Subject: Robot arm to unload our wire benders

We place wire-bending cells in our customers' factories. We own and run them, and we pay for every repair. People still lift the bent frames out by hand. We want a six-axis robot arm on its own floor stand, with a gripper, to do this. We need 300 a year and aim to pay at most 11,000 dollars each, without the controls cabinet, which we already have.

The arm must carry 6 kg at its tool flange, gripper included, with the wrist centre 1445 mm out from the axis on which the base turns. It must carry another 10 kg of equipment on top of its elbow. The frames are of 5 to 10 mm steel wire, weigh up to 3 kg and are held by two parallel legs 172 mm apart. The bender hands them over 1.1 m above the floor; their place along the approach varies by 5 mm in all. They go on a table beside the arm. The arm must turn at least 300° about its base, at 120°/s or more, and come back to a point within ±0.1 mm.

What stands on the floor must fit in 550 × 650 mm. Arm and stand together may weigh 300 kg. We move them with a fork-lift whose forks are 120 × 45 mm. The air carries wire oil and steel dust.

The cabinet gives 220 V class motor power, 24 V and 5 V; there is air at 6 bar. Other tools must fit too, so the flange has to be ISO 9409-1-40-4-M6.

If power or air fails, the arm must stay where it is and the gripper must keep its frame. After four weeks switched off, the arm must still know its position. One fitter must be able to change any motor on site without taking the joints apart.

## Design

**What the brief loads**

The main load case is the arm stretched out level, with 6 kg at the wire and 10 kg on the elbow. The wire lies 167 mm beyond the flange and so 272 mm from the wrist centre. Link masses below include the drive parts that each link carries, and the elbow's 27 kg include the 10 kg on top; they are estimates, to be weighed.

**Reach and layout**

1. **Link lengths.** The shoulder stands 165 mm ahead of the waist axis. The lower arm is 570 long; the forearm is 700 long, on a 120 offset. Reach is 165 + 570 + √(700² + 120²) = 1445 mm.

2. **Height.** The stand is 745 high and the shoulder another 420 up, at 1165 mm. That is close to the bender's 1.1 m, so little reach is lost to height.

3. **Motor 3 sits in the elbow.** The alternative is to keep it at the shoulder and drive the elbow through a parallel link. That takes 3.4 kg off the elbow: 3.4 × 9.81 × 0.57 = 19 N m of about 430. It adds a rod and its bearings, whose repairs the buyer would have to pay for. The link loses.

4. **A one-sided lower arm.** A fork round the shoulder would need a second bearing and bores in line. The reducers carry their own main bearings, so one side is enough, and the joint screws are reached from outside.

5. **Motor 6 sits in the wrist.** Putting it at the elbow, with shafts and bevel gears, would save 0.7 × 9.81 × 0.71 = 5 N m at the elbow. It would add backlash against the ±0.1 mm target.

**Six drives against their loads**

6. **Motors and reducers.** Rated torque is motor × ratio × efficiency (0.8 cycloidal, 0.7 strain wave), capped by the reducer.

| Axis | Needs, holding still | Has |
|---|---|---|
| Waist | no weight | 4.8 × 120 × 0.8 = 460 N m |
| Shoulder | (16×0.29 + 27×0.62 + 9×1.05 + 3×1.28 + 6×1.55) × 9.81 = 431 N m | 460 N m |
| Elbow | (27×0.05 + 9×0.48 + 3×0.71 + 6×0.98) × 9.81 = 134 N m | 167 N m, reducer's limit |
| Roll | 6 × 9.81 × 0.272 = 16 N m | 39 N m, reducer's limit |
| Bend | 16 N m, and under 1 for the wrist | 0.32 × 80 × 0.7 = 18, rated 17 N m |
| Flange | frame off centre | 11 N m: 3 kg at up to 0.37 m; the bend drive allows about 0.3 m |

   Waist and shoulder share motor, reducer and motor plate, which cuts cost and spares. At 140°/s the waist motor turns at 140 / 6 × 120 = 2800 rpm.

7. **Joint screws.** Nine M10 on a 96 circle hold the shoulder by friction: 9 × 30 kN × 0.15 × 0.048 m = 1.9 kN m, against a peak of 1.38. Hardened washers spread their heads, yet press the aluminium with 190 MPa; sand-cast A356-T6 can yield at 165, so the preload that lasts must be tested.

**Iron below, aluminium above**

8. **Moving links are A356-T6.** The lower arm's casting alone weighs about 8 kg. In iron it would weigh about 21 kg and add 13 × 9.81 × 0.29 = 37 N m. The shoulder would then need 468 N m and fail. Base and turntable put no weight on the shoulder drive, so they are ductile iron.

9. **The stand is sized for stiffness.** Its column is a 260 × 180 × 8 hollow section, 712 long. The stretched arm tips it with 431 + 61 × 9.81 × 0.165 = 530 N m. It tilts 0.05 mrad, which is 0.07 mm at full reach. A 100 × 100 × 5 section would give 0.9 mm. Four ribs stiffen the column's thinner direction. Eight M16 anchors hold the 465 × 560 floor plate.

**Stopping a runaway waist**

10. **Hard stop.** The controller ends the waist's range at ±170°, and buffers meet a block half a degree later. About 50 kg m² at 2.44 rad/s brings 150 J. I estimate a 40 kN blow: 40 000 / 78.5 = 510 MPa of shear in the block's 10 mm hardened dowel, before its two M8 help. The iron round the dowel, 12 mm deep, then bears 40 000 / (10 × 12) = 330 MPa, about its yield, and the shoulder's joint is tipped with up to 40 kN × 0.19 m = 7.6 kN m. Neither is shown to hold; work both out before release.

**Holding a bent frame**

11. **Two spring-closed grippers, opened by air.** They stand 172 apart, one for each leg. Along the wire they hold 4 jaws × 70 N × 0.15 = 42 N, against 29 N for 3 kg. That is too little: on oily wire friction can fall to 0.1, which leaves 28 N. Twice the weight needs closing springs of 2 × 29.4 / (4 × 0.1) = 147 N a jaw, and the stronger grippers must stay within the 6 kg and hold the wire no further out, or the bend drive falls short. The vees take wire from 4 to 12 mm. Each gripper floats 8 mm on two sprung rods, to take up the 5 mm error. A frame held in free air offers the jaws' tips nothing to rest on, so a steel rest beside each gripper's jaws meets the wire's near side and pushes the float back. It is drawn for 8 mm wire; 10 mm wire needs it 1 mm lower and 5 mm wire 1.5 mm higher, and its slot gives 2 mm each way.

**Cables through turning joints**

12. **Waist.** Motor 1 and its pinion fill the axis, so the harness lies in a loop round the reducer. Its fold rolls 85° while the waist turns 170°.
13. **Arm.** A 38 mm conduit runs outside the lower arm, where it is easy to replace. Leads for motors 5 and 6 pass through the hollow roll reducer; those of motor 6 coil round the bend axis. Gripper hoses run outside, with four loose turns at the wrist.
14. **Position memory.** A lithium cell feeds the absolute encoders 0.12 mA. An AA cell of about 2.4 Ah lasts 20,000 h.

**Making 300 a year**

- **Sand castings:** base, turntable, lower arm, elbow housing, forearm, wrist body, rear and side covers. They need draft, about 3 mm of stock on machined faces, and openings that carry the cores. A die at an assumed 60,000 dollars would add 200 dollars a piece in the first year.
- **Laser-cut steel:** floor, top, lifting and connector plates, ribs, lids, belt-motor plates, jaws, wire rests. All stay flat.
- **Sawn hollow section:** column and fork loops.
- **Turned:** waist hub, motor plates, roll ring, pulley and acetal liner, wrist journal and plate, tool flange, gripper adapter, rods and spring seats. Fits that must run true are cut in one chucking where the shape allows.
- **Milled:** waist stop, hardened stop dog, gripper carriers. The gripper plate is a laser-cut blank, then milled.
- **Others:** die-cut gasket, coiled springs, etched battery board.
- **Bought:** servos with brakes and encoders, reducers, belts, bearing, seals, buffers, plugs, valves, air grippers.

**Assembly**

1. Weld the stand, face its top, drill it and anchor it.
2. Bolt down the base; fit stop, harness loop and waist reducer.
3. Lower on the turntable with hub and dog; add motor 1.
4. Fit the shoulder reducer, motor 2 and the lower arm.
5. Build up the elbow housing with reducer 3 and screw it to the arm; add motor 3 and drive 4.
6. Fit forearm, wrist, drives 5 and 6, and flange.
7. Lay the rest of the harness, close the covers, mount the gripper and set the zeros.

**Service**

A motor's brake leaves with it, so what it holds must rest first. For motor 2, lean the lower arm right back with the forearm upright, then open the brake: the arm sinks 2° onto its rear buffer. There (16×0.29 + 27×0.72 + 18×0.69) × 9.81 = 358 N m keep it, with 3.1 kN on the buffer. For motor 3, lean the lower arm forward and lower the forearm until its motor holds no torque; it then hangs, and can swing only a few degrees. For motors 4 to 6, let the gripper hang straight down first, so that it can't swing. Motors 1 to 3 come out with their input gears and leave the reducers in place. Motor 4 leaves through the rear cover's opening, motor 5 from under the near side cover. Motor 6 leaves backwards through the lid at the wrist's tail, with its wave generator, whose 28 mm pass the wrist plate's 30 mm bore. A long key reaches its four screws past the motor's corners; its leads follow once the far side cover is off and their bush is drawn. Grease plugs are reached from outside.

**Check against the brief**

- 6 kg at 1445 mm and 10 kg on the elbow: to be tested. Bend has almost no margin. With the forearm 25° below level, the load on the elbow hangs further out: the shoulder then needs about 445 N m and has 3% left. Both rest on estimated masses, so neither is shown: weigh the links before release, and fit stronger motors 2 and 5 if they come out heavier.
- Waist: met, 340° and 140°/s.
- ±0.1 mm: to be tested.
- Wire 5 to 10 mm, legs 172 apart: met.
- Handover at 1.1 m: met, 65 mm below the shoulder's axis.
- Table beside the arm: within the waist's turn; its height and distance must be asked.
- 5 mm error: to be tested. The float has 8 mm, and the rests let it work at the bender too, if the legs run straight for 26 mm from the jaws' middle. Whether 5 mm wire bears the push of the float springs without bending must be checked.
- Floor space: met, 465 × 560. Plugs and fork loops overhang it higher up, the loops to 684 across; their brackets can be unscrewed once the arm stands.
- Mass: about 270 kg, to be weighed.
- Forks: met. The loops are 140 × 60 inside, and the base has a bracket on each side, one for each fork, 534 apart.
- Flange standard, supply voltages and 6 bar air: met. The gripper's pin stands 18 mm out of the flange and must be pulled for a tool with a shallower hole.
- Power or air failure: **missed** for the grip, as 70 N a jaw is too little on oily wire. There are spring brakes on all six motors and spring-closed jaws. The brakes' holding torque isn't given; motor 2's must exceed 445 / 121 = 3.7 N m. How far the arm sags before the brakes bite, and the grip during an emergency stop, are to be tested.
- Four weeks off: met.
- Oil and dust: to be tested.
- Motor change: met while motors 2 and 3 still run. Dead, they can't drive the arm to its rest; a prop or sling that one fitter can set has to be worked out. Without the lid at the wrist's tail, gripper, flange and reducer 6 would have to come off before motor 6.
- Repairs: the life of reducers, belts and harness is still to be worked out from the cell's cycles.
- Price: not costed; quotes must be set against the 11,000 dollars before release. Sand castings, flat laser-cut plate and the shared waist and shoulder drive serve it.

Weak spots: 10 kg on the elbow adds about 19 J to the waist's blow, so the stop needs a test. The elbow housing's barrel and the forearm's fork are hard to feed in the mould; section the first castings there.

Open point, not yet in the model that follows; it holds up its release:

- Stronger grippers.

design.py (build123d, millimetres) builds the pieces and their assembly, and ends with product, the parts list, where each made piece names the folder of its shop programs. Part 1 of 5:

FILE: design.py
"""Six-axis industrial arm, 6 kg at 1445 mm, on a welded pedestal, with a sprung twin gripper for bent wire."""

import math
from functools import cache
from typing import NamedTuple

from build123d import *


# ---- Axes and pose
FOOT_Z = 745  # top of the pedestal
TABLE_Z = 205  # underside of the turntable, over the foot
SHOULDER_OUT, SHOULDER_UP = 165, 420
ARM_L, ELBOW_UP, FOREARM_L, HAND_L = 570, 120, 700, 105
LEAN, DROOP, BEND, TWIST = 72, 2.5, 58, 45
WAIST_RANGE, ARM_BACK, ARM_FORWARD = 170, 85, 155  # the controller's limits: axis 1 each way, axis 2 from upright
WAIST_OVERRUN, ARM_OVERRUN = 0.5, 2  # from there to the buffers

# ---- Shop standards
STOCK = 3  # machining stock on castings
DRAFT = 1.5
LEAD_IN = 0.6  # chamfer on seats and spigots
SLIP = 0.04  # what a spigot is under its bore
PILOT_SLIP = 0.02  # the same where a motor is centred on its reducer: h6 in H7. Seats over 100 are finish-milled, not bored
DIAMOND_DOWELS = {3: (5.5, 0.013), 4: (5.5, 0.016), 6: (18.5, 0.016), 8: (11.5, 0.02)}  # by diameter: the relieved head's length and the shank's oversize (p6; r6 on 3)
PAD, ROUND_PAD = (24, 24, 10), 24  # polyurethane buffers of axes 1 to 3
WASHERS = {8: (8.4, 15, 1.6), 10: (10.5, 18, 1.6)}  # hardened, under the main joints' screws, which bear on aluminium
ZERO_PLATE = (10, 6, 0.5)  # along the axis, round it, thick
PITCH = {3: 0.5, 4: 0.7, 5: 0.8, 6: 1, 8: 1.25, 10: 1.5, 12: 1, 16: 2, 36: 1.5}  # M12 and M36 are fine threads, for fittings
CLEAR = {3: 3.4, 4: 4.5, 5: 5.5, 6: 6.6, 8: 9, 10: 11, 16: 18}
HEAD = {3: (5.5, 2.5), 4: (7, 3), 5: (8.5, 4), 6: (10, 5), 8: (13, 6), 10: (16, 8), 16: (24, 14)}  # ISO 4762: head, key


class Servo(NamedTuple):
    """An AC servo motor: square frame, flange, pilot and bolt circle, shaft and key, the lengths of its three sections, its plugs."""
    frame: float
    flange: float
    pilot: float
    lip: float
    pcd: float
    screw: int
    shaft: float
    reach: float
    key: float
    stator: float
    brake: float
    encoder: float
    cap: float
    plug: tuple  # height, width, length, and the power plug from the face


class Reducer(NamedTuple):
    """A reducer unit with its own output bearing. z = 0 is the back of its flange; the output face looks up."""
    od: float
    flange: float
    pcd: float
    screw: int
    angles: tuple
    body: float
    depth: float
    neck: float
    top: float
    out: float
    out_z: float
    out_pcd: float
    out_screw: int
    out_angles: tuple
    dowel: tuple  # in the output face: diameter, depth, radius, angle


def evenly(count, first=0.0):
    return tuple(first + k * 360 / count for k in range(count))


def in_threes(step):
    return tuple(a + b for a in evenly(3) for b in (-step, 0, step))


# ---- Drives, sized after catalogue units of their class
LARGE = Servo(110, 12, 95, 5, 130, 8, 19, 45, 6, 130, 45, 35, 90, (46, 26, 44, 112))
MEDIUM = Servo(80, 8, 70, 3, 90, 6, 19, 35, 6, 90, 38, 30, 66, (16, 16, 20, 75))
SMALL = Servo(60, 7, 50, 3, 70, 5, 14, 30, 5, 80, 34, 26, 54, (14, 13, 18, 66))
MINI = Servo(40, 5, 30, 2.5, 46, 4, 8, 25, 3, 55, 32, 21, 38, (7, 8, 12, 79))
MAIN_GEAR = Reducer(183, 20, 168, 8, evenly(16, 11.25), 150, 32, 150, 34, 128, 38, 96, 10, in_threes(22), (8, 11, 48, 180))
ELBOW_GEAR = Reducer(145, 18, 133, 6, evenly(16, 11.25), 118, 30, 118, 31, 100, 35, 79, 8, in_threes(24), (8, 11, 32, 50))
ROLL_GEAR = Reducer(115, 9, 102, 4, evenly(12, 15), 90, 27.5, 90, 18, 76, 23, 57, 4, evenly(12, 15), (4, 5, 28.5, 0))
BEND_GEAR = Reducer(76, 8, 67, 4, evenly(8, 22.5), 58, 6, 58, 18, 44, 24, 30, 4, evenly(8), (3, 3.5, 17, 22.5))
HAND_GEAR = Reducer(64, 23, 56, 3, evenly(6, 30), 36, 4, 64, 23, 40, 26, 18, 3, evenly(8), (3, 5, 16.5, 180))
# Input gears: sleeve diameter, sleeve's end and tip from the motor's face. The waist's enters from the output's side, the others from behind.
# They fill 42, 39 and 34 of the carriers' eyes
MAIN_INPUT, SHOULDER_INPUT, ELBOW_INPUT = (35, 50, 124), (35, 112, 160), (30, 40, 76)
GENERATOR_END = 2  # the wall by which axis 6's wave generator is screwed onto the end of its motor's shaft
OUTPUT_PILOT = 4  # how deep forearm and wrist sit on their reducers
PINION_D, INPUT_GAP = 22, 6
MAIN_SEAL, ELBOW_SEAL = (35, 52, 7), (30, 47, 7)
ROLL_BORE, ROLL_SHAFT, ROLL_END, ROLL_END_Z, ROLL_END_PCD = 29, 35, 42, -33.5, 35.5
BELT_PITCH, BELT_W, BELT_BACK, BELT_LAND = 5, 9, 1.17, 0.57  # HTD 5M
GROOVE_W, GROOVE_DEPTH = 3.2, 2.16
PULLEY_HUB, PULLEY_RIM, PULLEY_FACE = 7, 1.2, 10.5
ROLL_TEETH, ROLL_CENTRES, BEND_TEETH, BEND_CENTRES = 32, 70, 20, 200
CORD, GLAND_DEPTH, GLAND_W = 2, 1.5, 2.7  # O-rings and their grooves: squeezed 25%, filled 78%
CENTRE_RING_R = 25  # an O-ring round a carrier's eye, inside its screws and its dowel

# ---- Pedestal
FLOOR_X, FLOOR_Y, FLOOR_T, ANCHOR_X, ANCHOR_Y = 465, 560, 15, 205, 240
COLUMN_X, COLUMN_Y, COLUMN_WALL, COLUMN_R = 180, 260, 8, 20
TOP_W, TOP_T, TOP_SHEET, TOP_R = 350, 18, 20, 35  # faced from the sheet after welding
COLUMN_H = FOOT_Z - TOP_T - FLOOR_T
RIB_T, RIB_Y, RIB_FOOT, RIB_HEAD, RIB_TOE = 10, 86, 110, 52, 60

# ---- Base
FOOT_W, FOOT_T, FOOT_R, FOOT_BOLT, BASE_PARTING = 348, 27, 45, 142, 14
FOOT_REBATE = 7  # under the rim, for the clamps that hold it on the mill
FOOT_DOWELS = [(110, 154), (-110, -154)]  # a round pin and a diamond pin
DIAMOND = (10, 13, 8, 14)  # its head and its shank: diameter and length
DRUM_R, DRUM_IN, DRUM_H, DRUM_TAPER, BASE_FLOOR = 170, 160, 208, 3.6, 10
LABYRINTH = (163, 12, 5)  # the drum's rim runs in this groove under the turntable: radius, width, depth
TOWER_R, TOWER_H, TOWER_WALL = 96, 156, 10  # carries the waist reducer
SUMP_H = 10  # grease room under the waist reducer
SUMP_Z = TOWER_H - MAIN_GEAR.depth - SUMP_H
PORT_X, PORT_W, PORT_TOP, PORT_WALL, PORT_RIM = -224, 246, 152, 8, 16  # connector box
PORT_Z, PORT_H = (PORT_TOP + BASE_PARTING) / 2, PORT_TOP - BASE_PARTING
GASKET_T, GASKET_GAP, PORT_PLATE_T = 2, 1.6, 4
STOP_X, STOP_Z, STOP_SIZE, STOP_PITCH = -172, 178, (42, 24, 26), 26
LIFT_Y, LIFT_W, LIFT_Z, LIFT_H, LIFT_T = -184, 208, 22, 95, 8
LOOP_OUT, LOOP_H, LOOP_WALL, LOOP_L = 150, 70, 5, 54
BOND_SPOT, BOND_D = (-84, -36, 60), 18  # the base's earth point, on the tower behind the connector plate
LOOP_R, LOOP_START, LOOP_FOLD, LOOP_END = 136, 135, 30, 130  # the harness's rolling loop: radius, angles of its clamp, its fold and its hanger
LOOP_BUNDLE, HANGER_DROP = 25, 45  # over its sleeve; its middle under the turntable
LIFT_SPOTS = [(-58, 82), (58, 82), (-22, 26), (22, 26)]
HOOD_SPOTS, HOOD_CUT, HOOD_PITCH = [(-88, -8), (-34, -8)], (35, 65), (32, 83)  # 10B rectangular connectors
SIGNAL_SPOT, EARTH_SPOT, AIR_SPOTS = (72, 30), (88, 8), [(28, -38), (60, -38)]
BOARD_SPOT, BOARD_SIZE, BOARD_PITCH, BOARD_T, BOARD_LIFT, BOARD_PLUG = (25, 18), (68, 52), (60, 44), 1.6, 10, (16, -16)
BOARD_CELL, CELL_PEGS = (-26, 7.3), [(2.75, 6), (49.25, -6)]  # an AA holder: its plus pin, and its fixing holes from there

# ---- Turntable
DISC_R, DISC_T, DISC_BOSS = 176, 17, 24
HUB_D, HUB_H, HUB_FLANGE, HUB_T, HUB_PCD, HUB_BORE, HUB_FLOOR = 150, 44, 220, 14, 202, 116, 9
PLATE_T, PLATE_SPIGOT, PLATE_PCD, PLATE_ANGLES = 18, 9, 132, (70, 110, 250, 290)
VENT_R, VENT_SLANT = 66, 40  # grease port through a motor plate, beside the motor
WELL_R, COLLAR_R, COLLAR_H = 78, 88, 58
AXIS2_Z = SHOULDER_UP - TABLE_Z
UPRIGHT_FRONT = [(149, 10), (203, 128)]
UPRIGHT_SWEEP = [(80, 190), (27, 103), (-48, COLLAR_H)]
UPRIGHT_POCKET = [(58, 32), (146, 32), (180, 106), (128, 114), (86, 146), (58, 116)]  # open to the far side
SHOULDER_R, SHOULDER_FAR_R, SHOULDER_SEAT, SHOULDER_FAR = 96, 82, -69, 44
FRONT_BOSS = (214, -68, 88, 28)  # carries the shoulder's front buffer: tip, y, z, diameter
LEDGE = (200, 114, -72)  # carries its rear buffer: angle of the buffer's face about axis 2, radius and y of its middle
DOG_X, DOG_FOOT, DOG_SUNK, DOG_DROP, DOG_PITCH = 189, (26, 58, 16), 12, 28, 42  # the waist's dog is let into a lug on the rim
DOG_LUG = (56, 84, 28)
MARK_ANGLE = -42
BOX_R, BOX_CORNER, BOX_FRONT, BOX_H, BOX_WALL, LID_T = 168, -120, (-82, 30), 63, 10, 2
LID_SPOTS = [(-123, 106), (-123, -106), (-159, 36), (-159, -36)]
WAY_X, WAY_SIZE = -133, (64, 42)  # in the cable box's floor; the motors' plugs pass through it
CONDUIT_D, CONDUIT_Z, CLAMP_RISE, CLAMP_PITCH = 38, 43, 23, 58
CONDUIT_MOUTH, CONDUIT_HEADING = (-104, -80), -23
TABLE_CLAMP = (28, -131, 25)
GROMMET_D, GROMMET_BORE, GROMMET_SPOT, LID_SLOT = 28, 18, (-111, -16), 10  # the leads go in sideways, through the slot and the grommet's slit

# ---- Lower arm: x along it, z outward. Rows: x, half width, outer face, edge radius
ARM_IN, ARM_SEAT, ARM_FLOOR, ARM_PARTING, ARM_WALL = 98, 107, 130, 112, 8
ARM_ROWS = [(0, 86, 148, 5), (30, 83, 155, 5), (65, 75, 167, 6), (105, 66, 178, 9), (155, 60, 182, 14), (220, 57, 182, 17), (285, 56, 182, 18),
            (350, 57, 182, 17), (410, 60, 182, 13), (460, 64, 178, 7), (505, 68, 164, 5), (540, 70, 153, 5), (ARM_L, 71, 146, 5)]
ARM_SCOOPS = [(0, 77, 80, 61, 160), (ARM_L, 63, 463, 55, 168)]  # hub, radius, end, half width and floor at the end
ARM_HOLLOW = [(92, 58, 122, 163), (155, 50, 122, 173), (180, 49, 104, 173), (285, 46, 104, 173), (380, 49, 104, 173), (410, 50, 104, 166), (450, 53, 104, 164),
              (488, 55, 104, 139)]  # x, half width, floor, roof
ARM_WINDOWS, ARM_FACED = (222, 335), (93, 85)
ARM_CLAMPS, ARM_CLAMP_Y, ARM_PAD = (108, 416), -5, 184
ARM_DOG = (103, 156, 60)  # cast on the inner face, it meets the shoulder's two buffers: radii and the z of its tip
ARM_LUG = (56, 112, 54)  # angle from the arm, reach, width

# ---- Elbow housing: x along the forearm, z up
BARREL_R, BARREL_Y, BARREL_IN, WEB_Y = 77, 72, 62, -22
CASE_REAR, CASE_FRONT, CASE_LOW, CASE_TOP, CASE_Y, CASE_R, CASE_WALL, CASE_RIM = -66, 108, 44, 236, 70, 20, 7, 13
CASE_CHIN = [(CASE_FRONT, 86), (72, CASE_LOW)]
CASE_Z, CASE_H = (CASE_TOP + CASE_LOW) / 2, CASE_TOP - CASE_LOW
NOSE_R, NOSE_X, RING_END = 66, 155, 183
LOAD_SPOTS, LOAD_D, LOAD_Z = [(x, y) for x in (-13, 68) for y in (-45, 45)], 26, 246
GLAND_SPOT, GLAND_Y, GLAND_D = (-15, 176), -71, 52
BLOCK_SPOT, BLOCK_PITCH, BLOCK_SIZE = (-5, 104), 12, (88, 36, 34)
BUFFER_SPOT, BUFFER_D, BUFFER_L = (88, 67.5), 24, 46
CASE_LUG = (32, 30, 58, 100, 45)  # its buffer meets the arm's lug: size, place and how far it stands out
VALVE_SPOT, VALVE_SIZE, VALVE_FEED = (40, 160), (60, 100, 30), -32
COVER_FLANGE, COVER_H, COVER_DOME, COVER_WALL = 6, 29, (110, 164), 4
COVER_SPOTS = [(y, z) for y in (-63.5, 63.5) for z in (-40, 40)] + [(0, -89), (0, 89)]
ROLL_MOTOR_X, ROLL_MOTOR_Y, ROLL_PLATE_T = 66, 22, 6
ROLL_MOTOR_Z = ELBOW_UP + math.sqrt(ROLL_CENTRES ** 2 - ROLL_MOTOR_Y ** 2)
ROLL_POSTS = [(-46, 190), (-46, 213), (-19, 213)]
ROLL_BELT_X = ROLL_MOTOR_X + ROLL_PLATE_T + 2 + PULLEY_HUB + PULLEY_RIM + PULLEY_FACE / 2
JACK_Y, JACK_Z = 10, CASE_TOP - 1  # the screw that draws motor 4's plate up and so tensions its belt
GREASE_ANGLE, GREASE_Y, GREASE_SUMP = 210, -38.5, (12, 4)  # the port opens into a sump in the web, behind the reducer

# ---- Forearm: x along axis 4, from the foot of the elbow's offset
CUFF_X, CUFF_END, TUBE_R, TUBE_IN, CUFF_WEB, CUFF_BORE = 185, 214, 42, 36, 10, 44
FORK_X, FORK_R, FORK_Y, FORK_GAP, FORK_ROOT, FORK_WALL = 445, 62, 68, 39, 612, 7
RECESS_R, RECESS_Y, BAY_Y = 48, 60, 48
FORK_MID, FORK_L = (FORK_X + FOREARM_L) / 2, FOREARM_L - FORK_X
BEND_MOTOR_X, BEND_PLATE_Y, BEND_PLATE_T, BEND_PLATE_D, BEND_PLATE_PCD = FOREARM_L - BEND_CENTRES, -58, 5, 90, 78
BAY_WINDOW, LEAD_WINDOW, ACCESS_D = 63, (566, 50), 68
SIDE_H, SIDE_BEVEL, SIDE_WALL, SIDE_SEAT = 20, 16, 3.5, 5
SIDE_SPOTS = [(x, y) for x in (-105, 105) for y in (-55, 55)] + [(-FORK_L / 2 - 55, 0), (FORK_L / 2 + 55, 0)]
CLIP_X, CLIP_Z = (500, 571), 67
BEARING, BEARING_Y = (60, 78, 10), 44  # 6812
LINER_D, LINER_BORE, LINER_X, LINER_LIP = 27, 23, 72, (48, 2)
BAY_CLAMP_X, BAY_BUNDLE, LEAD_CLIP_X = 425, 12, 635  # hold the leads either side of the twists of axes 4 and 5

# ---- Wrist: x along axis 6, from the wrist centre
WRIST_R, WRIST_TAIL, WRIST_FRONT, WRIST_Y, WRIST_HUB = 35, -56, 56, 36, 40
WRIST_ROOM, WRIST_WEB, WRIST_EYE, JOURNAL_PCD, JOURNAL_BORE = (47, 46), 25, 40, 50, 28
WRIST_PLATE_T, WRIST_SPIGOT, WRIST_LIP, WRIST_PCD, WRIST_ANGLES = 10, 66, 3, 59, (75, 105, 255, 285)
FLANGE_D, FLANGE_T, FLANGE_RECESS, FLANGE_PCD, FLANGE_PILOT = 50, 13, 25, 40, 11  # ISO 9409-1-40-4-M6
FLANGE_SINK = 9.5  # the recess is 6.5 deep above its screws' heads

# ---- Gripper: z along axis 6, from the flange
ADAPTER_D, ADAPTER_T, ADAPTER_SPIGOT, SPAR_T = 63, 8, 5, 10
SPAR_TIP, SPAR_SIDE, SPAR_R = 152, (46, 68), 18
WING_TIP, WING_SIDE, WING_R, WING_DEPTH = 134, (44, 58), 7, 3
HOSE_HOLE = (51, 43)
UNIT_X, ROD_PITCH, ROD_D, ROD_HEAD, SEAT_D, SEAT_H = 86, 44, 12, (17, 3), 28, 18
SPRING_OD, SPRING_WIRE, SPRING_L, SPRING_FREE = 26, 2.5, 54, 62
CARRIER, FLOAT, BUSH = (76, 44, 24), 8, (ROD_D, 15, 40)  # each bush reaches up into its spring
SPRING_Z = ADAPTER_T + SPAR_T + SEAT_H
CARRIER_Z = SPRING_Z + SPRING_L
GRIPPER, FINGER, JAW_TRAVEL = (72, 40, 22), (22, 16, 5), 8
JAW_L, JAW_T, JAW_H, JAW_BASE, JAW_SCREW, WIRE_D = 24, 15, 30, 5, 18, 8
REST_W, REST_T, REST_X = 20, 4, -4  # the wire's rest, on the carrier's side that trails when the arm folds in: width, thickness, its middle
REST_SPOTS, REST_TRAVEL = [(-8, 8), (-8, 18)], 4  # its screws, and how far its slot lets it slide in all
JAW_REACH, JAW_VEE = 1.9, 2.5  # the jaws stand in from their fingers and shut to 0.2, so their vees clamp wire from 4 to 12


# ================================================================ Features that many pieces share

class Holes(NamedTuple):
    """Holes that enter a face, whose normal points out of the metal.
    kind: "through", "tap" (blind), "tap through", "ream" (blind), "ream through", "sink" (flat floor) or "seat" (a fit, with a lead-in)."""
    face: Plane
    spots: list
    d: float
    depth: float
    kind: str = "through"


X, Y, Z = Vector(1, 0, 0), Vector(0, 1, 0), Vector(0, 0, 1)
CENTRE = [(0, 0)]
UP = (Align.CENTER, Align.CENTER, Align.MIN)


def face(normal, *origin):
    return Plane(origin, x_dir=Y if normal.X else X, z_dir=normal)


def polar(r, angle):
    return r * math.cos(math.radians(angle)), r * math.sin(math.radians(angle))


def circle_of(pcd, angles):
    return [polar(pcd / 2, a) for a in angles]


def corners(w, h, x=0.0, y=0.0):
    return [(x + i * w / 2, y + j * h / 2) for i, j in ((1, 1), (-1, 1), (-1, -1), (1, -1))]


def clamp_reach(bundle):
    """From the middle of a harness clamp's loop down to its foot, and across to its screw."""
    return bundle / 2 + 3, bundle / 2 + 9


def flipped(spots):
    """The same spots, seen from the other side."""
    return [(u, -v) for u, v in spots]


def dowel_spot(g):
    """Where a reducer's dowel stands, seen from over its output face."""
    return [polar(*g.dowel[2:])]


def broken(outline):
    """The outline with a chamfer at each corner that carries a third number."""
    points = []
    for before, (r, z, *size), after in zip(outline[-1:] + outline[:-1], outline, outline[1:] + outline[:1]):
        for other in (before, after) if size else ():
            share = size[0] / math.dist((r, z), other[:2])
            points.append((r + (other[0] - r) * share, z + (other[1] - z) * share))
        points += [] if size else [(r, z)]
    return points


def outline_of(points, radii=None, plane=Plane.XY):
    """A closed outline; radii: one for each corner, or one for all."""
    radii = radii if isinstance(radii, (list, tuple)) else [radii] * len(points)
    with BuildSketch() as sketch:
        with BuildLine():
            Polyline(*points, close=True)
        make_face()
        for point, radius in zip(points, radii):
            if radius:
                fillet(sketch.vertices().sort_by_distance((*point, 0))[0], radius)
    flat = sketch.sketch.face()
    return plane * (flat if flat.normal_at().Z > 0 else -flat)


def section(points, radii=None, plane=Plane.XY):
    """An outline of (radius, height), standing on the plane and ready to revolve about its normal."""
    return outline_of(broken(points), radii, Plane(plane.origin, x_dir=plane.x_dir, z_dir=-plane.y_dir))


def spun(points, radii=None, plane=Plane.XY):
    with BuildPart() as body:
        revolve(section(points, radii, plane), Axis(plane.origin, plane.z_dir))
    return body.part


def rod(plane, d, low, high, draft=0.0):
    """A round boss or core along the plane's normal; d holds at high."""
    return spun([(0, low), (d / 2 + abs(high - low) * math.tan(math.radians(draft)), low), (d / 2, high), (0, high)], plane=plane)


def pilot_depth(holes):
    """How deep the drill's full diameter goes."""
    return holes.depth + {"tap": 2.5 * PITCH.get(holes.d, 0), "ream": 1}.get(holes.kind, 0)


def drill(*sets):
    """Takes these holes out of the piece that is being built."""
    for holes in sets:
        r, depth = holes.d / 2, holes.depth
        wall = [(r + LEAD_IN, 0), (r, -LEAD_IN)] if holes.kind == "seat" else [(r, 0)]
        floor = [(0, -depth)]
        if holes.kind in ("tap", "ream"):
            core = r - (PITCH[holes.d] / 2 if holes.kind == "tap" else 0.1)
            floor = [(core, -depth), (core, -pilot_depth(holes)), (0, -pilot_depth(holes) - core * math.tan(math.radians(20)))]
        cutter = spun([(0, 0), *wall, (r, -depth), *floor])
        add([holes.face.location * Pos(*spot) * cutter for spot in holes.spots], mode=Mode.SUBTRACT)


def skim(plane, width=900, height=900, rise=20):
    """Faces the piece that is being built down to the plane, within a rectangle."""
    add(plane.location * Solid.make_box(width, height, rise, Plane((-width / 2, -height / 2, 0))), mode=Mode.SUBTRACT)


def edges_at(shape, axis, value):
    """The edges that lie wholly at that x (0), y (1) or z (2)."""
    return [e for e in shape.edges() if all(abs(tuple(e @ t)[axis] - value) < 0.01 for t in (0, 0.3, 0.7, 1))]


def blend(casting, feature, radius, above=-math.inf):
    """Adds a feature to the casting that is being built, with a fillet along their seam above that height."""
    skins = [Compound(body.faces()) for body in (feature, casting.part)]
    add(feature)
    fillet([e for e in casting.edges() if e.center().Z > above and all(skin.distance_to(e @ t) < 0.01 for skin in skins for t in (0.3, 0.7))], radius)


# ================================================================ Base

TOWER = face(Z, 0, 0, TOWER_H)
PORT = face(-X, PORT_X, 0, PORT_Z)
PORT_SPOTS = corners(PORT_W - PORT_RIM, PORT_H - PORT_RIM) + corners(PORT_W / 3, PORT_H - PORT_RIM)
FOOT_SPOTS = corners(2 * FOOT_BOLT, 2 * FOOT_BOLT)
STOP_SPOTS = [(0, -STOP_PITCH / 2), (0, STOP_PITCH / 2)]
LOOP_SCREW = polar(LOOP_R - clamp_reach(LOOP_BUNDLE)[1], LOOP_START)
BASE_HOLES = dict(
    foot=Holes(face(-Z, 0, 0, 0), FOOT_SPOTS, CLEAR[16], FOOT_T),
    dowels=Holes(face(-Z, 0, 0, 0), flipped(FOOT_DOWELS), 10, 14, "ream"),
    washers=Holes(face(Z, 0, 0, FOOT_T + 1), FOOT_SPOTS, 32, 3, "sink"),
    seat=Holes(TOWER, CENTRE, MAIN_GEAR.body, TOWER_H - SUMP_Z, "seat"),
    reducer=Holes(TOWER, circle_of(MAIN_GEAR.pcd, MAIN_GEAR.angles), 8, 18, "tap"),
    plate=Holes(PORT, PORT_SPOTS, 5, 10, "tap"),
    stop=Holes(face(-X, STOP_X, 0, STOP_Z), STOP_SPOTS, 8, 13, "tap through"),
    stop_dowel=Holes(face(-X, STOP_X, 0, STOP_Z), CENTRE, 10, 12.5, "ream"),  # blind, so the dowel is shut in
    bond_face=Holes(face(-X, *BOND_SPOT).offset(2), CENTRE, BOND_D + 2, 2, "sink"),
    bond=Holes(face(-X, *BOND_SPOT), CENTRE, 5, 11, "tap"),
    lift=Holes(face(-Y, 0, LIFT_Y, LIFT_Z), LIFT_SPOTS, 10, 15, "tap"),
    far_lift=Holes(face(Y, 0, -LIFT_Y, LIFT_Z), flipped(LIFT_SPOTS), 10, 15, "tap"),
    clamp=Holes(face(-Z, 0, 0, 0), flipped([LOOP_SCREW]), 6, BASE_FLOOR, "tap through"),
    drain=Holes(face(-X, -TOWER_R, 0, SUMP_Z + SUMP_H / 2), CENTRE, 6, TOWER_R - MAIN_GEAR.body / 2 + 0.5, "tap through"))


@cache
def base_body():
    """The base's outside as cast: foot, drum, connector box and the pads for stop and lifting brackets."""
    parting = Plane.XY.offset(BASE_PARTING)
    top = DRUM_H + STOCK
    with BuildPart() as base:
        add(spun([(0, BASE_PARTING), (DRUM_R, BASE_PARTING), (DRUM_R - DRUM_TAPER, top), (0, top)]))
        pads = [(corners(150, 44, 0, side * (LIFT_Y - STOCK - 2 + 22)), LIFT_Z + LIFT_H) for side in (1, -1)]
        for plan, high in [(corners(130, PORT_W + 5, PORT_X - STOCK - 2 + 65), PORT_TOP), *pads]:
            with BuildPart(mode=Mode.PRIVATE) as box:
                extrude(outline_of(plan, 4, parting), high - BASE_PARTING, taper=1.1)
                fillet(edges_at(box, 2, high), 3)
            blend(base, box.part, 5, above=BASE_PARTING + 1)
        extrude(outline_of(corners(24, 42, STOP_X - STOCK - 1 + 12), 4, Plane.XY.offset(PORT_TOP - 4)), STOP_Z + STOP_SIZE[0] / 2 - PORT_TOP + 6, taper=DRAFT)
        add(spun([(0, BASE_PARTING), (DRUM_R + 3, BASE_PARTING), (DRUM_R + 2.6, FOOT_T - 0.5), (DRUM_R - 0.7, FOOT_T + 3), (0, FOOT_T + 3)]))
        with BuildPart(mode=Mode.PRIVATE) as foot:
            plan = outline_of(corners(FOOT_W, FOOT_W), FOOT_R, parting)
            extrude(plan, FOOT_T - BASE_PARTING, taper=2 * DRAFT)
            fillet(edges_at(foot, 2, FOOT_T), 2)
            extrude(plan, FOOT_REBATE - BASE_PARTING, taper=2 * DRAFT)
            sole = FOOT_W - 2 * FOOT_REBATE
            extrude(outline_of(corners(sole, sole), FOOT_R - FOOT_REBATE, Plane.XY.offset(FOOT_REBATE)), -FOOT_REBATE - STOCK, taper=2 * DRAFT)
        add(foot.part)
    return base.part


@cache
def base_room():
    """The cable trough round the tower, the reducer's pocket and the way out through the connector box."""
    floor = SUMP_Z + STOCK
    bore = MAIN_GEAR.body / 2 - STOCK
    stem = TOWER_R - 18
    with BuildPart() as room:
        add(spun([(0, floor), (bore, floor), (bore + 0.7, TOWER_H + STOCK), (TOWER_R - 0.7, TOWER_H + STOCK), (TOWER_R, floor - 6), (stem, floor - 30), (stem + 2, BASE_FLOOR),
                  (DRUM_IN, BASE_FLOOR), (DRUM_IN - 1, DRUM_H + 40), (0, DRUM_H + 40)], [0, 3, 0, 0, 10, 10, 6, 6, 0, 0]))
        add(rod(face(-X, *BOND_SPOT), BOND_D, -20, 2, 2 * DRAFT), mode=Mode.SUBTRACT)
        add(rod(face(X, -DRUM_IN, 0, STOP_Z), 15, -2, 7, 2 * DRAFT), mode=Mode.SUBTRACT)  # behind the stop's dowel
        extrude(outline_of(corners(PORT_W - 2 * PORT_WALL, PORT_H - 2 * PORT_WALL), 6, PORT.offset(-16)), -112)
        extrude(outline_of(corners(PORT_W - 2 * PORT_RIM, PORT_H - 2 * PORT_RIM), 6, PORT.offset(-20)), 60)
    return room.part


def base_dome():
    """The hollow under the tower, open to the pedestal."""
    roof, r = SUMP_Z - TOWER_WALL, TOWER_R - 18 - TOWER_WALL
    return spun([(0, -STOCK - 1), (r + 3, -STOCK - 1), (r - 1, roof), (0, roof)], [0, 0, 8, 0])


def make_base():
    with BuildPart() as base:
        add(base_body())
        add([base_room(), base_dome()], mode=Mode.SUBTRACT)
        skim(face(-Z, 0, 0, 0))
        skim(face(Z, 0, 0, DRUM_H))
        add(rod(TOWER, 2 * TOWER_R + 6, 0, 10), mode=Mode.SUBTRACT)
        skim(PORT)
        skim(BASE_HOLES["stop"].face, 60, 2 * (STOP_Z - PORT_TOP - 4))
        skim(face(-X, STOP_X, 0, DRUM_H), 60, 30)
        skim(BASE_HOLES["lift"].face)
        skim(BASE_HOLES["far_lift"].face)
        drill(*BASE_HOLES.values())
    return base.part


# ================================================================ Turntable

AXIS2 = face(Y, SHOULDER_OUT, 0, AXIS2_Z)
SHOULDER_NEAR, SHOULDER_BACK = face(-Y, SHOULDER_OUT, SHOULDER_SEAT, AXIS2_Z), AXIS2.offset(SHOULDER_FAR)
TABLE_UNDER = face(-Z, 0, 0, 0)
TABLE_CLAMP_SPOTS = [(TABLE_CLAMP[0], TABLE_CLAMP[1] + side * CLAMP_PITCH / 2) for side in (-1, 1)]
TABLE_HOLES = dict(
    hub_seat=Holes(TABLE_UNDER, CENTRE, HUB_D, HUB_H, "seat"),
    hub=Holes(TABLE_UNDER, circle_of(HUB_PCD, evenly(8, 22.5)), 8, 15, "tap"),
    hub_dowel=Holes(TABLE_UNDER, [(HUB_PCD / 2, 0)], 8, 12, "ream"),
    hanger=Holes(TABLE_UNDER, flipped([polar(LOOP_R, LOOP_END)]), 8, 10, "tap"),
    dog=Holes(TABLE_UNDER.offset(-DOG_SUNK), [(DOG_X, -DOG_PITCH / 2), (DOG_X, DOG_PITCH / 2)], 8, DOG_LUG[2] - DOG_SUNK, "tap through"),
    clamp=Holes(TABLE_UNDER, flipped(TABLE_CLAMP_SPOTS), 6, TABLE_CLAMP[2], "tap through"),
    clamp_pads=Holes(face(Z, 0, 0, TABLE_CLAMP[2] + 6), TABLE_CLAMP_SPOTS, 24, 6, "sink"),
    lid=Holes(face(Z, 0, 0, BOX_H), LID_SPOTS, 4, 10, "tap"),
    near_face=Holes(SHOULDER_NEAR.offset(22), CENTRE, 2 * SHOULDER_R + 6, 22, "sink"),
    seat=Holes(SHOULDER_NEAR, CENTRE, MAIN_GEAR.body, MAIN_GEAR.depth + 3, "seat"),
    reducer=Holes(SHOULDER_NEAR, circle_of(MAIN_GEAR.pcd, MAIN_GEAR.angles), 8, 18, "tap"),
    far_face=Holes(SHOULDER_BACK.offset(46), CENTRE, 2 * SHOULDER_FAR_R + 10, 46, "sink"),
    plate_seat=Holes(SHOULDER_BACK, CENTRE, HUB_BORE, 12, "seat"),
    plate=Holes(SHOULDER_BACK, circle_of(PLATE_PCD, PLATE_ANGLES), 6, 14, "tap"))
BOSS_TIP = face(X, *FRONT_BOSS[:3])
LEDGE_TOP = Plane(Pos(SHOULDER_OUT, LEDGE[2], AXIS2_Z) * Rot(0, 180 - LEDGE[0], 0) * Pos(-LEDGE[1], 0, -PAD[2]))


def dog_pocket():
    """Holds the dog's foot on three sides; as seen from below."""
    return outline_of(corners(2 * DOG_FOOT[0] + 1, DOG_FOOT[1] + 0.1, DOG_X + DOG_FOOT[0] / 2), 6)


def cable_way():
    with BuildSketch() as way, Locations((WAY_X, 0)):
        SlotOverall(*WAY_SIZE, rotation=90)
    return way.sketch.face()


def box_plan(inset=0.0, plane=Plane.XY):
    """The cable box seen from above: a segment of the disc with two slanting ends."""
    side = math.sqrt(BOX_R ** 2 - BOX_CORNER ** 2)
    with BuildSketch() as plan:
        with BuildLine():
            ThreePointArc((BOX_CORNER, side), (-BOX_R, 0), (BOX_CORNER, -side))
            Polyline((BOX_CORNER, -side), (BOX_FRONT[0], -BOX_FRONT[1]), BOX_FRONT, (BOX_CORNER, side))
        make_face()
        if inset:
            offset(amount=-inset, kind=Kind.INTERSECTION)
        fillet(plan.vertices(), 4)
    return plane * plan.sketch.face()


def upright():
    """The collar round motor 1, which sweeps up into the shoulder's pillar."""
    with BuildPart() as pillar:
        with BuildSketch(Plane.XZ):
            with BuildLine():
                Polyline(UPRIGHT_SWEEP[2], (-100, COLLAR_H), (-100, 10), *UPRIGHT_FRONT, (SHOULDER_OUT, AXIS2_Z), UPRIGHT_SWEEP[0])
                ThreePointArc(*UPRIGHT_SWEEP)
            make_face()
        extrude(amount=100, both=True)
        with BuildSketch(Plane.XY.offset(10)):
            with Locations((200, 0)):
                SlotCenterToCenter(400, 2 * COLLAR_R)
        extrude(amount=260, taper=1.1, mode=Mode.INTERSECT)
        front = [e for e in pillar.edges() if e.center().X > UPRIGHT_FRONT[0][0] and abs(e.center().Y) > 50 and e.center().Z < UPRIGHT_FRONT[1][1]]
        fillet(front, 7)
        add(rod(Plane.XY, 2 * WELL_R, HUB_H - 2, 300), mode=Mode.SUBTRACT)
        add([rod(SHOULDER_NEAR, 2 * SHOULDER_R - 4, STOCK, 40), rod(SHOULDER_BACK, 2 * SHOULDER_FAR_R + 4, STOCK, 60)], mode=Mode.SUBTRACT)
    return pillar.part


@cache
def table_body():
    """The turntable's outside as cast."""
    near, far = SHOULDER_SEAT - STOCK, SHOULDER_FAR + STOCK
    with BuildPart() as table:
        add(spun([(0, -STOCK), (DISC_R, -STOCK), (DISC_R - 0.6, DISC_T), (130, DISC_T), (110, DISC_BOSS), (0, DISC_BOSS)], [0, 0, 6, 20, 20, 0]))
        blend(table, upright(), 6)
        boss = FRONT_BOSS[3] / 2
        blend(table, spun([(0, -42), (boss + 1, -42), (boss, 0), (0, 0)], [0, 0, 2, 0], BOSS_TIP), 2)
        side = Plane(LEDGE_TOP.origin, x_dir=LEDGE_TOP.x_dir, z_dir=-Y)
        extrude(outline_of([(30, 0), (-PAD[0] / 2 - 1, 0), (-PAD[0] / 2 - 1, -8), (-6, -34), (30, -34)], [0, 1, 4, 0, 0], side), PAD[1] / 2 + 1, both=True)
        add(spun([(0, near), (SHOULDER_R, near), (SHOULDER_R + 1, -28), (SHOULDER_FAR_R + 1, 5), (SHOULDER_FAR_R, far), (0, far)], [0, 0, 12, 12, 0, 0], AXIS2))
        extrude(box_plan(-0.9, Plane.XY.offset(10)), BOX_H + STOCK - 10, taper=1.1)
        extrude(outline_of(corners(22, 26, DISC_R - 6), 4, Rot(0, 0, MARK_ANGLE) * Plane.XY.offset(-STOCK)), DISC_BOSS + 2 + STOCK, taper=2 * DRAFT)
        extrude(outline_of(corners(*DOG_LUG[:2], DOG_X - 11), 8, Plane.XY.offset(-STOCK)), DOG_LUG[2] + STOCK, taper=DRAFT)
        for spot in TABLE_CLAMP_SPOTS:
            add(rod(face(Z, *spot, 0), 19, 10, TABLE_CLAMP[2] + 2, 5))
    return table.part


@cache
def table_rooms():
    """The cored hollows: hub bore, shoulder barrel, the pillar's pocket and the cable box with its notch for the conduit."""
    near, far, wide, slim = SHOULDER_SEAT - STOCK, SHOULDER_FAR + STOCK, MAIN_GEAR.body / 2 - STOCK, HUB_BORE / 2 - STOCK
    barrel = spun([(0, near - 30), (wide, near - 30), (wide, -20), (70, 0), (70, 16), (slim + 8, 26), (slim, 34), (slim, far + 50), (0, far + 50)], plane=AXIS2)
    with BuildPart() as pocket:
        extrude(outline_of(UPRIGHT_POCKET, 8, Plane.XZ.offset(COLLAR_R - 13)), -2 * COLLAR_R - 10)
        add(rod(Plane.XY, 2 * COLLAR_R, 0, 300), mode=Mode.SUBTRACT)
    with BuildPart() as box:
        extrude(box_plan(BOX_WALL, Plane.XY.offset(DISC_T + 1)), BOX_H + 20)
        add(rod(Plane.XY, 2 * 112, 0, DISC_BOSS), mode=Mode.SUBTRACT)
        notch = Plane((*CONDUIT_MOUTH, CONDUIT_Z + 25), x_dir=Z, z_dir=(*polar(1, CONDUIT_HEADING), 0))
        with BuildSketch(notch.offset(-BOX_WALL - 6)):
            SlotCenterToCenter(50, CONDUIT_D + 1)
        extrude(amount=BOX_WALL + 12)
    return [rod(Plane.XY, HUB_D - 2 * STOCK, -30, HUB_H + 30), barrel, pocket.part, box.part]


def make_turntable():
    with BuildPart() as table:
        add(table_body())
        add(table_rooms(), mode=Mode.SUBTRACT)
        skim(TABLE_UNDER)
        skim(face(Z, -BOX_R + 20, 0, BOX_H), 150, 300)
        radius, width, depth = LABYRINTH
        add(spun(corners(width, depth, radius, depth / 2)), mode=Mode.SUBTRACT)
        extrude(dog_pocket(), DOG_SUNK, mode=Mode.SUBTRACT)
        extrude(cable_way(), DISC_BOSS + 1, mode=Mode.SUBTRACT)
        drill(*TABLE_HOLES.values())
    return table.part


# ================================================================ Lower arm

ARM_FACES = [face(-Z, 0, 0, ARM_IN), face(-Z, ARM_L, 0, ARM_IN)]
ARM_CLAMP_SPOTS = [(x, ARM_CLAMP_Y + side * CLAMP_PITCH / 2) for x in ARM_CLAMPS for side in (-1, 1)]
ARM_HOLES = {}
for joint, under, gear in zip(("shoulder", "elbow"), ARM_FACES, (MAIN_GEAR, ELBOW_GEAR)):
    ARM_HOLES[joint + "_relief"] = Holes(under, CENTRE, gear.neck + 4, ARM_SEAT - ARM_IN - 3, "sink")
    ARM_HOLES[joint + "_seat"] = Holes(under.offset(ARM_IN - ARM_SEAT + 3), CENTRE, gear.out, 3, "seat")
    ARM_HOLES[joint] = Holes(under.offset(ARM_IN - ARM_SEAT), circle_of(gear.out_pcd, gear.out_angles), CLEAR[gear.out_screw], ARM_FLOOR - ARM_SEAT)
    ARM_HOLES[joint + "_dowel"] = Holes(under.offset(ARM_IN - ARM_SEAT), flipped(dowel_spot(gear)), 8, *((10, "ream") if gear is MAIN_GEAR else (ARM_FLOOR - ARM_SEAT, "ream through")))
    ARM_HOLES[joint + "_floor"] = Holes(face(Z, under.origin.X, 0, ARM_FLOOR + 8), CENTRE, gear.out_pcd + 34, 8, "sink")
ARM_HOLES["grease"] = Holes(face(Z, 0, 0, ARM_FLOOR), [(0, 0), (ARM_L, 0)], 10, ARM_FLOOR - ARM_SEAT, "tap through")
ARM_HOLES["clamps"] = Holes(face(Z, 0, 0, ARM_PAD), ARM_CLAMP_SPOTS, 6, 13, "tap")


def arm_section(x, half, top, r, low=ARM_IN - 2, half_only=False):
    """A rounded section across the arm, widest at the parting, with draft to both faces."""
    lean = math.tan(math.radians(DRAFT))
    side = [(half - lean * (ARM_PARTING - low), low), (half, ARM_PARTING), (half - lean * (top - ARM_PARTING), top)]
    other = [(0, top), (0, low)] if half_only else [(-y, z) for y, z in side[::-1]]
    return outline_of(side + other, [5, 0, r] + ([0, 0] if half_only else [r, 0, 5]), face(X, x, 0, 0))


def arm_scoop(hub, r, end, half, rise):
    """The pocket at one end of the arm: level round the hub, then a ramp up to its blunt end."""
    way = 1 if end > hub else -1
    floor, knee = ARM_FLOOR + 2, hub + way * (r - 4)
    with BuildPart() as scoop:
        with BuildSketch(Plane.XY.offset(floor)) as plan:
            with BuildLine():
                ThreePointArc((hub, r - 1), (hub - way * (r - 1), 0), (hub, 1 - r))
                Polyline((hub, 1 - r), (end, -half), (end, half), (hub, r - 1))
            make_face()
            fillet([v for v in plan.vertices() if abs(v.X - end) < 0.1], 10)
        flat = plan.sketch.face()
        extrude(flat, 70, dir=Z, taper=-DRAFT)
        if way * (end - knee) > 20:
            extrude(outline_of([(knee, floor), (end + 6 * way, rise), (end + 6 * way, floor - 5), (knee, floor - 5)], plane=Plane.XZ), 100, both=True, mode=Mode.SUBTRACT)
    return scoop.part


def arm_dog():
    """A wedge whose two flanks lie flat on the shoulder's buffers, each a little past its end of the range."""
    inner, outer, tip = ARM_DOG
    rear, front = LEDGE[0] - (90 + ARM_BACK + ARM_OVERRUN), ARM_FORWARD + ARM_OVERRUN - 90
    ahead = FRONT_BOSS[0] + PAD[2] - SHOULDER_OUT
    flank = [polar(r, front - math.degrees(math.acos(ahead / r))) for r in (inner, outer)]
    with BuildPart() as dog:
        plan = outline_of([polar(inner, rear), *flank, polar(outer, rear - 8), polar(outer - 24, rear)], 3, Plane.XY.offset(-LEDGE[2]))
        extrude(plan, tip + LEDGE[2], taper=DRAFT)
        extrude(plan, ARM_IN + 2 + LEDGE[2], taper=-DRAFT)
    return dog.part


@cache
def arm_body():
    """The lower arm's outside as cast: one loft from hub to hub, a scoop at each end, the shoulder's dog, the lug at the elbow and the clamps' pads."""
    with BuildPart() as arm:
        loft([arm_section(*row) for row in ARM_ROWS])
        for row, turn in ((ARM_ROWS[0], 0), (ARM_ROWS[-1], 180)):
            hub = Axis((row[0], 0, 0), Z)
            revolve(arm_section(*row, half_only=True).rotate(hub, turn), hub, 180)
        add([arm_scoop(*scoop) for scoop in ARM_SCOOPS], mode=Mode.SUBTRACT)
        add(arm_dog())
        angle, reach, width = ARM_LUG
        lug = outline_of([(58, -width / 2 - 6), (reach, 7 - width / 2), (reach, width / 2 - 7), (58, width / 2 + 6)], [0, 10, 10, 0], Pos(ARM_L, 0, ARM_PARTING) * Rot(0, 0, 180 - angle) * Plane.XY)
        extrude(lug, 12, taper=2 * DRAFT)
        extrude(lug, -12, taper=2 * DRAFT)
        for x in ARM_CLAMPS:
            extrude(outline_of(corners(30, CLAMP_PITCH + 20, x, ARM_CLAMP_Y), 8, Plane.XY.offset(ARM_PAD - 20)), 22, taper=2 * DRAFT)
    return arm.part


@cache
def arm_room():
    """The box section's hollow, and the two windows on the inner face that carry its core."""
    with BuildPart() as room:
        loft([outline_of([(-half, floor), (half, floor), (half, roof), (-half, roof)], 11, face(X, x, 0, 0)) for x, half, floor, roof in ARM_HOLLOW], ruled=True)
        with BuildSketch(Plane.XY.offset(ARM_IN + 2 * ARM_WALL)):
            with Locations([(x, 0) for x in ARM_WINDOWS]):
                SlotOverall(76, 50)
        extrude(amount=-45, taper=2 * DRAFT)
    return room.part


def make_lower_arm():
    with BuildPart() as arm:
        add(arm_body())
        add(arm_room(), mode=Mode.SUBTRACT)
        for hub, half in zip(ARM_FACES, ARM_FACED):
            skim(hub, 2 * half)
        skim(ARM_HOLES["clamps"].face, 1400, 200)
        drill(*ARM_HOLES.values())
    return arm.part


# ================================================================ Elbow housing and its rear cover

BARREL_NEAR, BARREL_FAR = face(-Y, 0, -BARREL_Y, 0), face(Y, 0, BARREL_Y, 0)
CASE_BACK, NOSE = face(-X, CASE_REAR, 0, CASE_Z), face(X, NOSE_X, 0, ELBOW_UP)
WEB_NEAR = BARREL_NEAR.offset(-ELBOW_GEAR.depth - 3)
WEB_T = WEB_Y - WEB_NEAR.origin.Y
POST_X, JACK_X = ROLL_MOTOR_X + ROLL_PLATE_T, ROLL_MOTOR_X + ROLL_PLATE_T / 2
GREASE = Plane(Rot(0, -GREASE_ANGLE, 0) * Pos(BARREL_R + 1, GREASE_Y, 0) * Rot(0, 90, 0))
CASE_HOLES = dict(
    near_face=Holes(BARREL_NEAR.offset(STOCK), CENTRE, 2 * BARREL_R + 2, STOCK, "sink"),
    buffer_face=Holes(BARREL_NEAR.offset(STOCK), [BUFFER_SPOT], BUFFER_D + 8, STOCK, "sink"),
    seat=Holes(BARREL_NEAR, CENTRE, ELBOW_GEAR.body, ELBOW_GEAR.depth + 3, "seat"),
    reducer=Holes(BARREL_NEAR, circle_of(ELBOW_GEAR.pcd, ELBOW_GEAR.angles), 6, 14, "tap"),
    seal=Holes(WEB_NEAR, CENTRE, ELBOW_SEAL[1], ELBOW_SEAL[2], "seat"),
    eye=Holes(WEB_NEAR, CENTRE, 40, WEB_T, "sink"),
    sump=Holes(WEB_NEAR, [polar((ELBOW_GEAR.body - GREASE_SUMP[0] - 1) / 2, GREASE_ANGLE)], *GREASE_SUMP, "sink"),
    buffer=Holes(BARREL_NEAR, [BUFFER_SPOT], 8, 18, "tap"),
    gland_face=Holes(face(-Y, 0, GLAND_Y - 5, 0), [GLAND_SPOT], GLAND_D + 8, 5, "sink"),
    gland=Holes(face(-Y, 0, GLAND_Y, 0), [GLAND_SPOT], 36, CASE_WALL + 2, "tap through"),
    block=Holes(face(-Y, BLOCK_SPOT[0], -CASE_Y, BLOCK_SPOT[1]), circle_of(2 * BLOCK_PITCH, evenly(4)), CLEAR[4], CASE_WALL + 1),
    motor_face=Holes(face(Y, 0, WEB_Y + 5, 0), CENTRE, 112, 5, "sink"),
    pilot=Holes(face(Y, 0, WEB_Y, 0), CENTRE, MEDIUM.pilot, MEDIUM.lip + 1, "seat"),
    motor=Holes(face(Y, 0, WEB_Y, 0), circle_of(MEDIUM.pcd, evenly(4, 45)), 6, 11.5, "tap"),  # blind: the grease lies behind the web
    barrel_cover=Holes(BARREL_FAR, circle_of(137, evenly(4, 45)), 4, 10, "tap"),
    valve=Holes(face(Y, VALVE_SPOT[0], CASE_Y, VALVE_SPOT[1]), [(-20, 0), (20, 0)], 4, CASE_WALL + 1, "tap through"),
    feed=Holes(face(Y, VALVE_SPOT[0], CASE_Y, VALVE_SPOT[1]), [(0, -VALVE_FEED)], 20, CASE_WALL + 1),
    cover=Holes(CASE_BACK, COVER_SPOTS, 4, 9, "tap"),
    posts=Holes(face(-X, POST_X - 6, 0, 0), flipped(ROLL_POSTS), 20, 6, "sink"),
    roll_seat=Holes(NOSE, CENTRE, ROLL_GEAR.body, 36, "seat"),
    roll=Holes(NOSE, circle_of(ROLL_GEAR.pcd, ROLL_GEAR.angles), 4, 13, "tap"),
    post_heads=Holes(face(X, CASE_FRONT + 2, 0, 0), ROLL_POSTS, 13, 4, "sink"),
    post_screws=Holes(face(X, CASE_FRONT - 2, 0, 0), ROLL_POSTS, 7, CASE_FRONT - 2 - POST_X),  # wide, to tension the belt
    load=Holes(face(Z, 0, 0, LOAD_Z), LOAD_SPOTS, 6, 10, "tap"),
    jack_head=Holes(face(Z, JACK_X, JACK_Y, JACK_Z + 3), CENTRE, 7, 3, "sink"),
    jack=Holes(face(Z, JACK_X, JACK_Y, JACK_Z), CENTRE, 4, CASE_WALL),
    grease=Holes(GREASE, CENTRE, 8, BARREL_R + 4 - ELBOW_GEAR.body / 2, "tap through"))
LUG_FACE = Plane(Pos(CASE_LUG[2] - CASE_LUG[0] / 2, 4 - CASE_Y, CASE_LUG[3]) * Rot(0, 0, DRAFT) * Pos(0, PAD[1] / 2 - CASE_LUG[4] - 3, 0) * Rot(0, -90, 0))

@cache
def case_body():
    """The elbow housing's outside as cast: box, barrel, nose and bosses."""
    rear, side = CASE_REAR - STOCK - 2, BARREL_Y + STOCK - 0.5
    with BuildPart() as case:
        profile = outline_of([(rear - 40, CASE_LOW - 1), (CASE_CHIN[1][0], CASE_LOW - 1), (CASE_FRONT + 1, CASE_CHIN[0][1]), (CASE_FRONT + 1, CASE_TOP + 1), (rear - 40, CASE_TOP + 1)], [0, 30, 30, CASE_R + 4, 0], Plane.XZ)
        extrude(profile, CASE_Y, both=True, taper=1.1)
        fillet([e for y in (-CASE_Y, CASE_Y) for e in edges_at(case, 1, y) if e.center().X > rear - 30], CASE_R)
        extrude(outline_of([(rear, 0), (rear + 2, 2 * CASE_Y - 40), (rear - 60, 100), (rear - 60, -100), (rear + 2, 40 - 2 * CASE_Y)]), 300, mode=Mode.SUBTRACT)
        blend(case, spun([(0, -100), (NOSE_R - 12, -100), (NOSE_R, -80), (NOSE_R, 2), (0, 10)], plane=NOSE), 6)
        blend(case, spun([(0, -side), (BARREL_R - 1.6, -side), (BARREL_R, 0), (BARREL_R - 1.6, side), (0, side)], plane=face(Y, 0, 0, 0)), 4)
        for spot in LOAD_SPOTS:
            blend(case, spun([(0, -20), (LOAD_D / 2 + 2, -20), (LOAD_D / 2, STOCK), (0, STOCK)], plane=face(Z, *spot, LOAD_Z)), 3)
        add(rod(face(-Y, GLAND_SPOT[0], 0, GLAND_SPOT[1]), GLAND_D + 2, CASE_Y - 3, 2 - GLAND_Y, 10))
        add(spun([(0, -8), (12, -8), (BUFFER_D / 2 + 4, 0), (BUFFER_D / 2 + 1, side), (0, side)], plane=face(-Y, BUFFER_SPOT[0], 0, BUFFER_SPOT[1])))
        extrude(outline_of(corners(*CASE_LUG[:4]), 3, face(-Y, 0, 4 - CASE_Y, 0)), CASE_LUG[4] + 4, taper=DRAFT)
    return case.part


@cache
def case_rooms():
    """The cored hollows: the box with its openings, and the barrel either side of its web."""
    front, top, low, side = CASE_FRONT - CASE_WALL, CASE_TOP - CASE_WALL, CASE_LOW + 14, CASE_Y - CASE_WALL
    inner = CASE_R - CASE_WALL
    with BuildPart() as box:
        profile = outline_of([(CASE_REAR + 15, low), (CASE_CHIN[1][0] + 2, low), (front, CASE_CHIN[0][1] + 4), (front, top), (CASE_REAR + 15, top)], [0, 20, 20, inner + 4, 0], Plane.XZ)
        extrude(profile, side, both=True)
        fillet([e for y in (-side, side) for e in edges_at(box, 1, y) if e.center().X > CASE_REAR + 20], inner)
        extrude(outline_of(corners(2 * (CASE_Y - CASE_RIM), CASE_H - 2 * CASE_RIM - 2, 0, -2), 11, CASE_BACK.offset(-22)), 70)
        add(rod(face(Y, 0, 0, 0), 2 * BARREL_R - 6, -90, 90), mode=Mode.SUBTRACT)
        bore = ROLL_GEAR.body / 2 - STOCK
        add(spun([(0, -66), (42, -66), (54, -54), (54, -40), (bore, -30), (bore, 40), (0, 40)], plane=NOSE))
        for y, z in ROLL_POSTS:
            add(rod(face(-X, 0, y, z), 16, -CASE_FRONT, 2 - POST_X, 3), mode=Mode.SUBTRACT)
        extrude(outline_of(corners(64, CASE_LUG[1], CASE_LUG[2] + 16, CASE_LUG[3]), 6, face(-Y, 0, 8 - side, 0)), 10, mode=Mode.SUBTRACT)  # a rib behind the lug
        extrude(outline_of(corners(40, 44, 0, 12), 8, Plane.XY.offset(BARREL_IN - 12)), 40)  # for motor 3's leads
    seat, floor = ELBOW_GEAR.body / 2 - STOCK, WEB_NEAR.origin.Y - STOCK
    barrel = spun([(0, -110), (seat - 1, -110), (seat, floor), (17, floor), (17, WEB_Y + STOCK), (BARREL_IN, WEB_Y + STOCK), (BARREL_IN, 110), (0, 110)], [0, 0, 3, 0, 0, 4, 0, 0], face(Y, 0, 0, 0))
    return [box.part, barrel]


def make_elbow_housing():
    with BuildPart() as case:
        add(case_body())
        add(case_rooms(), mode=Mode.SUBTRACT)
        skim(BARREL_FAR)
        skim(CASE_BACK, 200, CASE_H + 5)
        skim(NOSE)
        skim(CASE_HOLES["load"].face)
        drill(*CASE_HOLES.values())
    return case.part


REAR_HOLES = dict(heads=Holes(face(Z, 0, 0, COVER_FLANGE + 1), COVER_SPOTS, 8, 2, "sink"), screws=Holes(face(-Z, 0, 0, 0), COVER_SPOTS, CLEAR[4], COVER_FLANGE))


@cache
def rear_cover_body():
    """The rear cover's outside as cast: a flange and a rounded hood."""
    with BuildPart() as cover:
        extrude(outline_of(corners(2 * CASE_Y, CASE_H + 2), CASE_R + 1, Plane.XY.offset(-2)), COVER_FLANGE + 2, taper=2 * DRAFT)
        fillet(edges_at(cover, 2, COVER_FLANGE), 1.5)
        extrude(outline_of(corners(*COVER_DOME), 20, Plane.XY.offset(COVER_FLANGE)), COVER_H - COVER_FLANGE, taper=2 * DRAFT)
        fillet(edges_at(cover, 2, COVER_H), 14)
        fillet([e for e in edges_at(cover, 2, COVER_FLANGE) if abs(e.center().X) < COVER_DOME[0] / 2 + 1 and abs(e.center().Y) < COVER_DOME[1] / 2 + 1], 3)
    return cover.part


def rear_cover_room():
    with BuildPart() as room:
        extrude(outline_of(corners(*(v - 2 * COVER_WALL + 1 for v in COVER_DOME)), 20.5 - COVER_WALL, Plane.XY.offset(-3)), COVER_H - COVER_WALL + 3, taper=2 * DRAFT)
        fillet(edges_at(room, 2, COVER_H - COVER_WALL), 14 - COVER_WALL)
    return room.part


def make_rear_cover():
    with BuildPart() as cover:
        add(rear_cover_body())
        add(rear_cover_room(), mode=Mode.SUBTRACT)
        skim(face(-Z, 0, 0, 0))
        drill(*REAR_HOLES.values())
    return cover.part


# ================================================================ Forearm and its side covers

AXIS4 = face(X, 0, 0, 0)
ROLL_OUT = NOSE_X + ROLL_GEAR.out_z
CUFF = face(-X, ROLL_OUT - OUTPUT_PILOT, 0, 0)
CUFF_FLOOR = CUFF.offset(-OUTPUT_PILOT)
CHEEK_NEAR, CHEEK_FAR = face(-Y, FORK_MID, -FORK_Y, 0), face(Y, FORK_MID, FORK_Y, 0)
BEND_SEAT = face(-Y, FOREARM_L, OUTPUT_PILOT - WRIST_Y - BEND_GEAR.out_z + BEND_GEAR.flange, 0)
BEND_PLATE = face(-Y, BEND_MOTOR_X, BEND_PLATE_Y, 0)
FOREARM_HOLES = dict(
    pilot=Holes(CUFF, CENTRE, ROLL_GEAR.out, OUTPUT_PILOT, "seat"),
    liner_lip=Holes(CUFF_FLOOR, CENTRE, LINER_LIP[0] + 2, LINER_LIP[1] + 0.2, "sink"),
    liner=Holes(CUFF_FLOOR.offset(-0.2 - LINER_LIP[1]), CENTRE, CUFF_BORE, CUFF_WEB + 2, "seat"),
    roll=Holes(CUFF_FLOOR, circle_of(ROLL_GEAR.out_pcd, ROLL_GEAR.out_angles), CLEAR[4], CUFF_WEB + 4),
    roll_dowel=Holes(CUFF_FLOOR, flipped(dowel_spot(ROLL_GEAR)), ROLL_GEAR.dowel[0], 6, "ream"),
    near_cover=Holes(CHEEK_NEAR, SIDE_SPOTS, 4, 9, "tap"),
    reducer_room=Holes(BEND_SEAT.offset(16), CENTRE, BEND_GEAR.od + 2, 16, "sink"),
    reducer_seat=Holes(BEND_SEAT, CENTRE, BEND_GEAR.neck, 11, "seat"),
    reducer=Holes(BEND_SEAT, circle_of(BEND_GEAR.pcd, BEND_GEAR.angles), 4, 10, "tap through"),
    plate_room=Holes(BEND_PLATE.offset(4), CENTRE, BEND_PLATE_D + 4, 4, "sink"),
    plate=Holes(BEND_PLATE, circle_of(BEND_PLATE_PCD, (60, 120, 240, 300)), 4, 11, "tap through"),
    clamp=Holes(face(-Y, BAY_CLAMP_X, -RECESS_Y, -clamp_reach(BAY_BUNDLE)[1]), CENTRE, CLEAR[4], RECESS_Y - BAY_Y),
    lead_clip=Holes(face(Y, LEAD_CLIP_X, RECESS_Y, 0), CENTRE, 4, 9, "tap through"),
    far_cover=Holes(CHEEK_FAR, SIDE_SPOTS, 4, 9, "tap"),
    bearing=Holes(face(Y, FOREARM_L, RECESS_Y - 2, 0), CENTRE, BEARING[1], RECESS_Y - 1.5 - BEARING_Y, "seat"),  # H7, 0.5 deep to spare: the outer ring slides, the reducer alone locates the wrist
    bearing_face=Holes(face(Y, FOREARM_L, RECESS_Y + 1, 0), CENTRE, BEARING[1] + 10, 3, "sink"),
    journal=Holes(face(Y, FOREARM_L, BEARING_Y, 0), CENTRE, BEARING[1] - 6, 7, "sink"),
    clips=Holes(face(Z, 0, 0, CLIP_Z), [(x, 0) for x in CLIP_X], 4, 7, "tap"))


def stadium(r, plane):
    """The fork's outline: two half rounds, on the wrist centre and behind the belt's motor."""
    with BuildSketch() as sketch:
        SlotCenterToCenter(FORK_L, 2 * r)
    return plane * sketch.sketch.face()
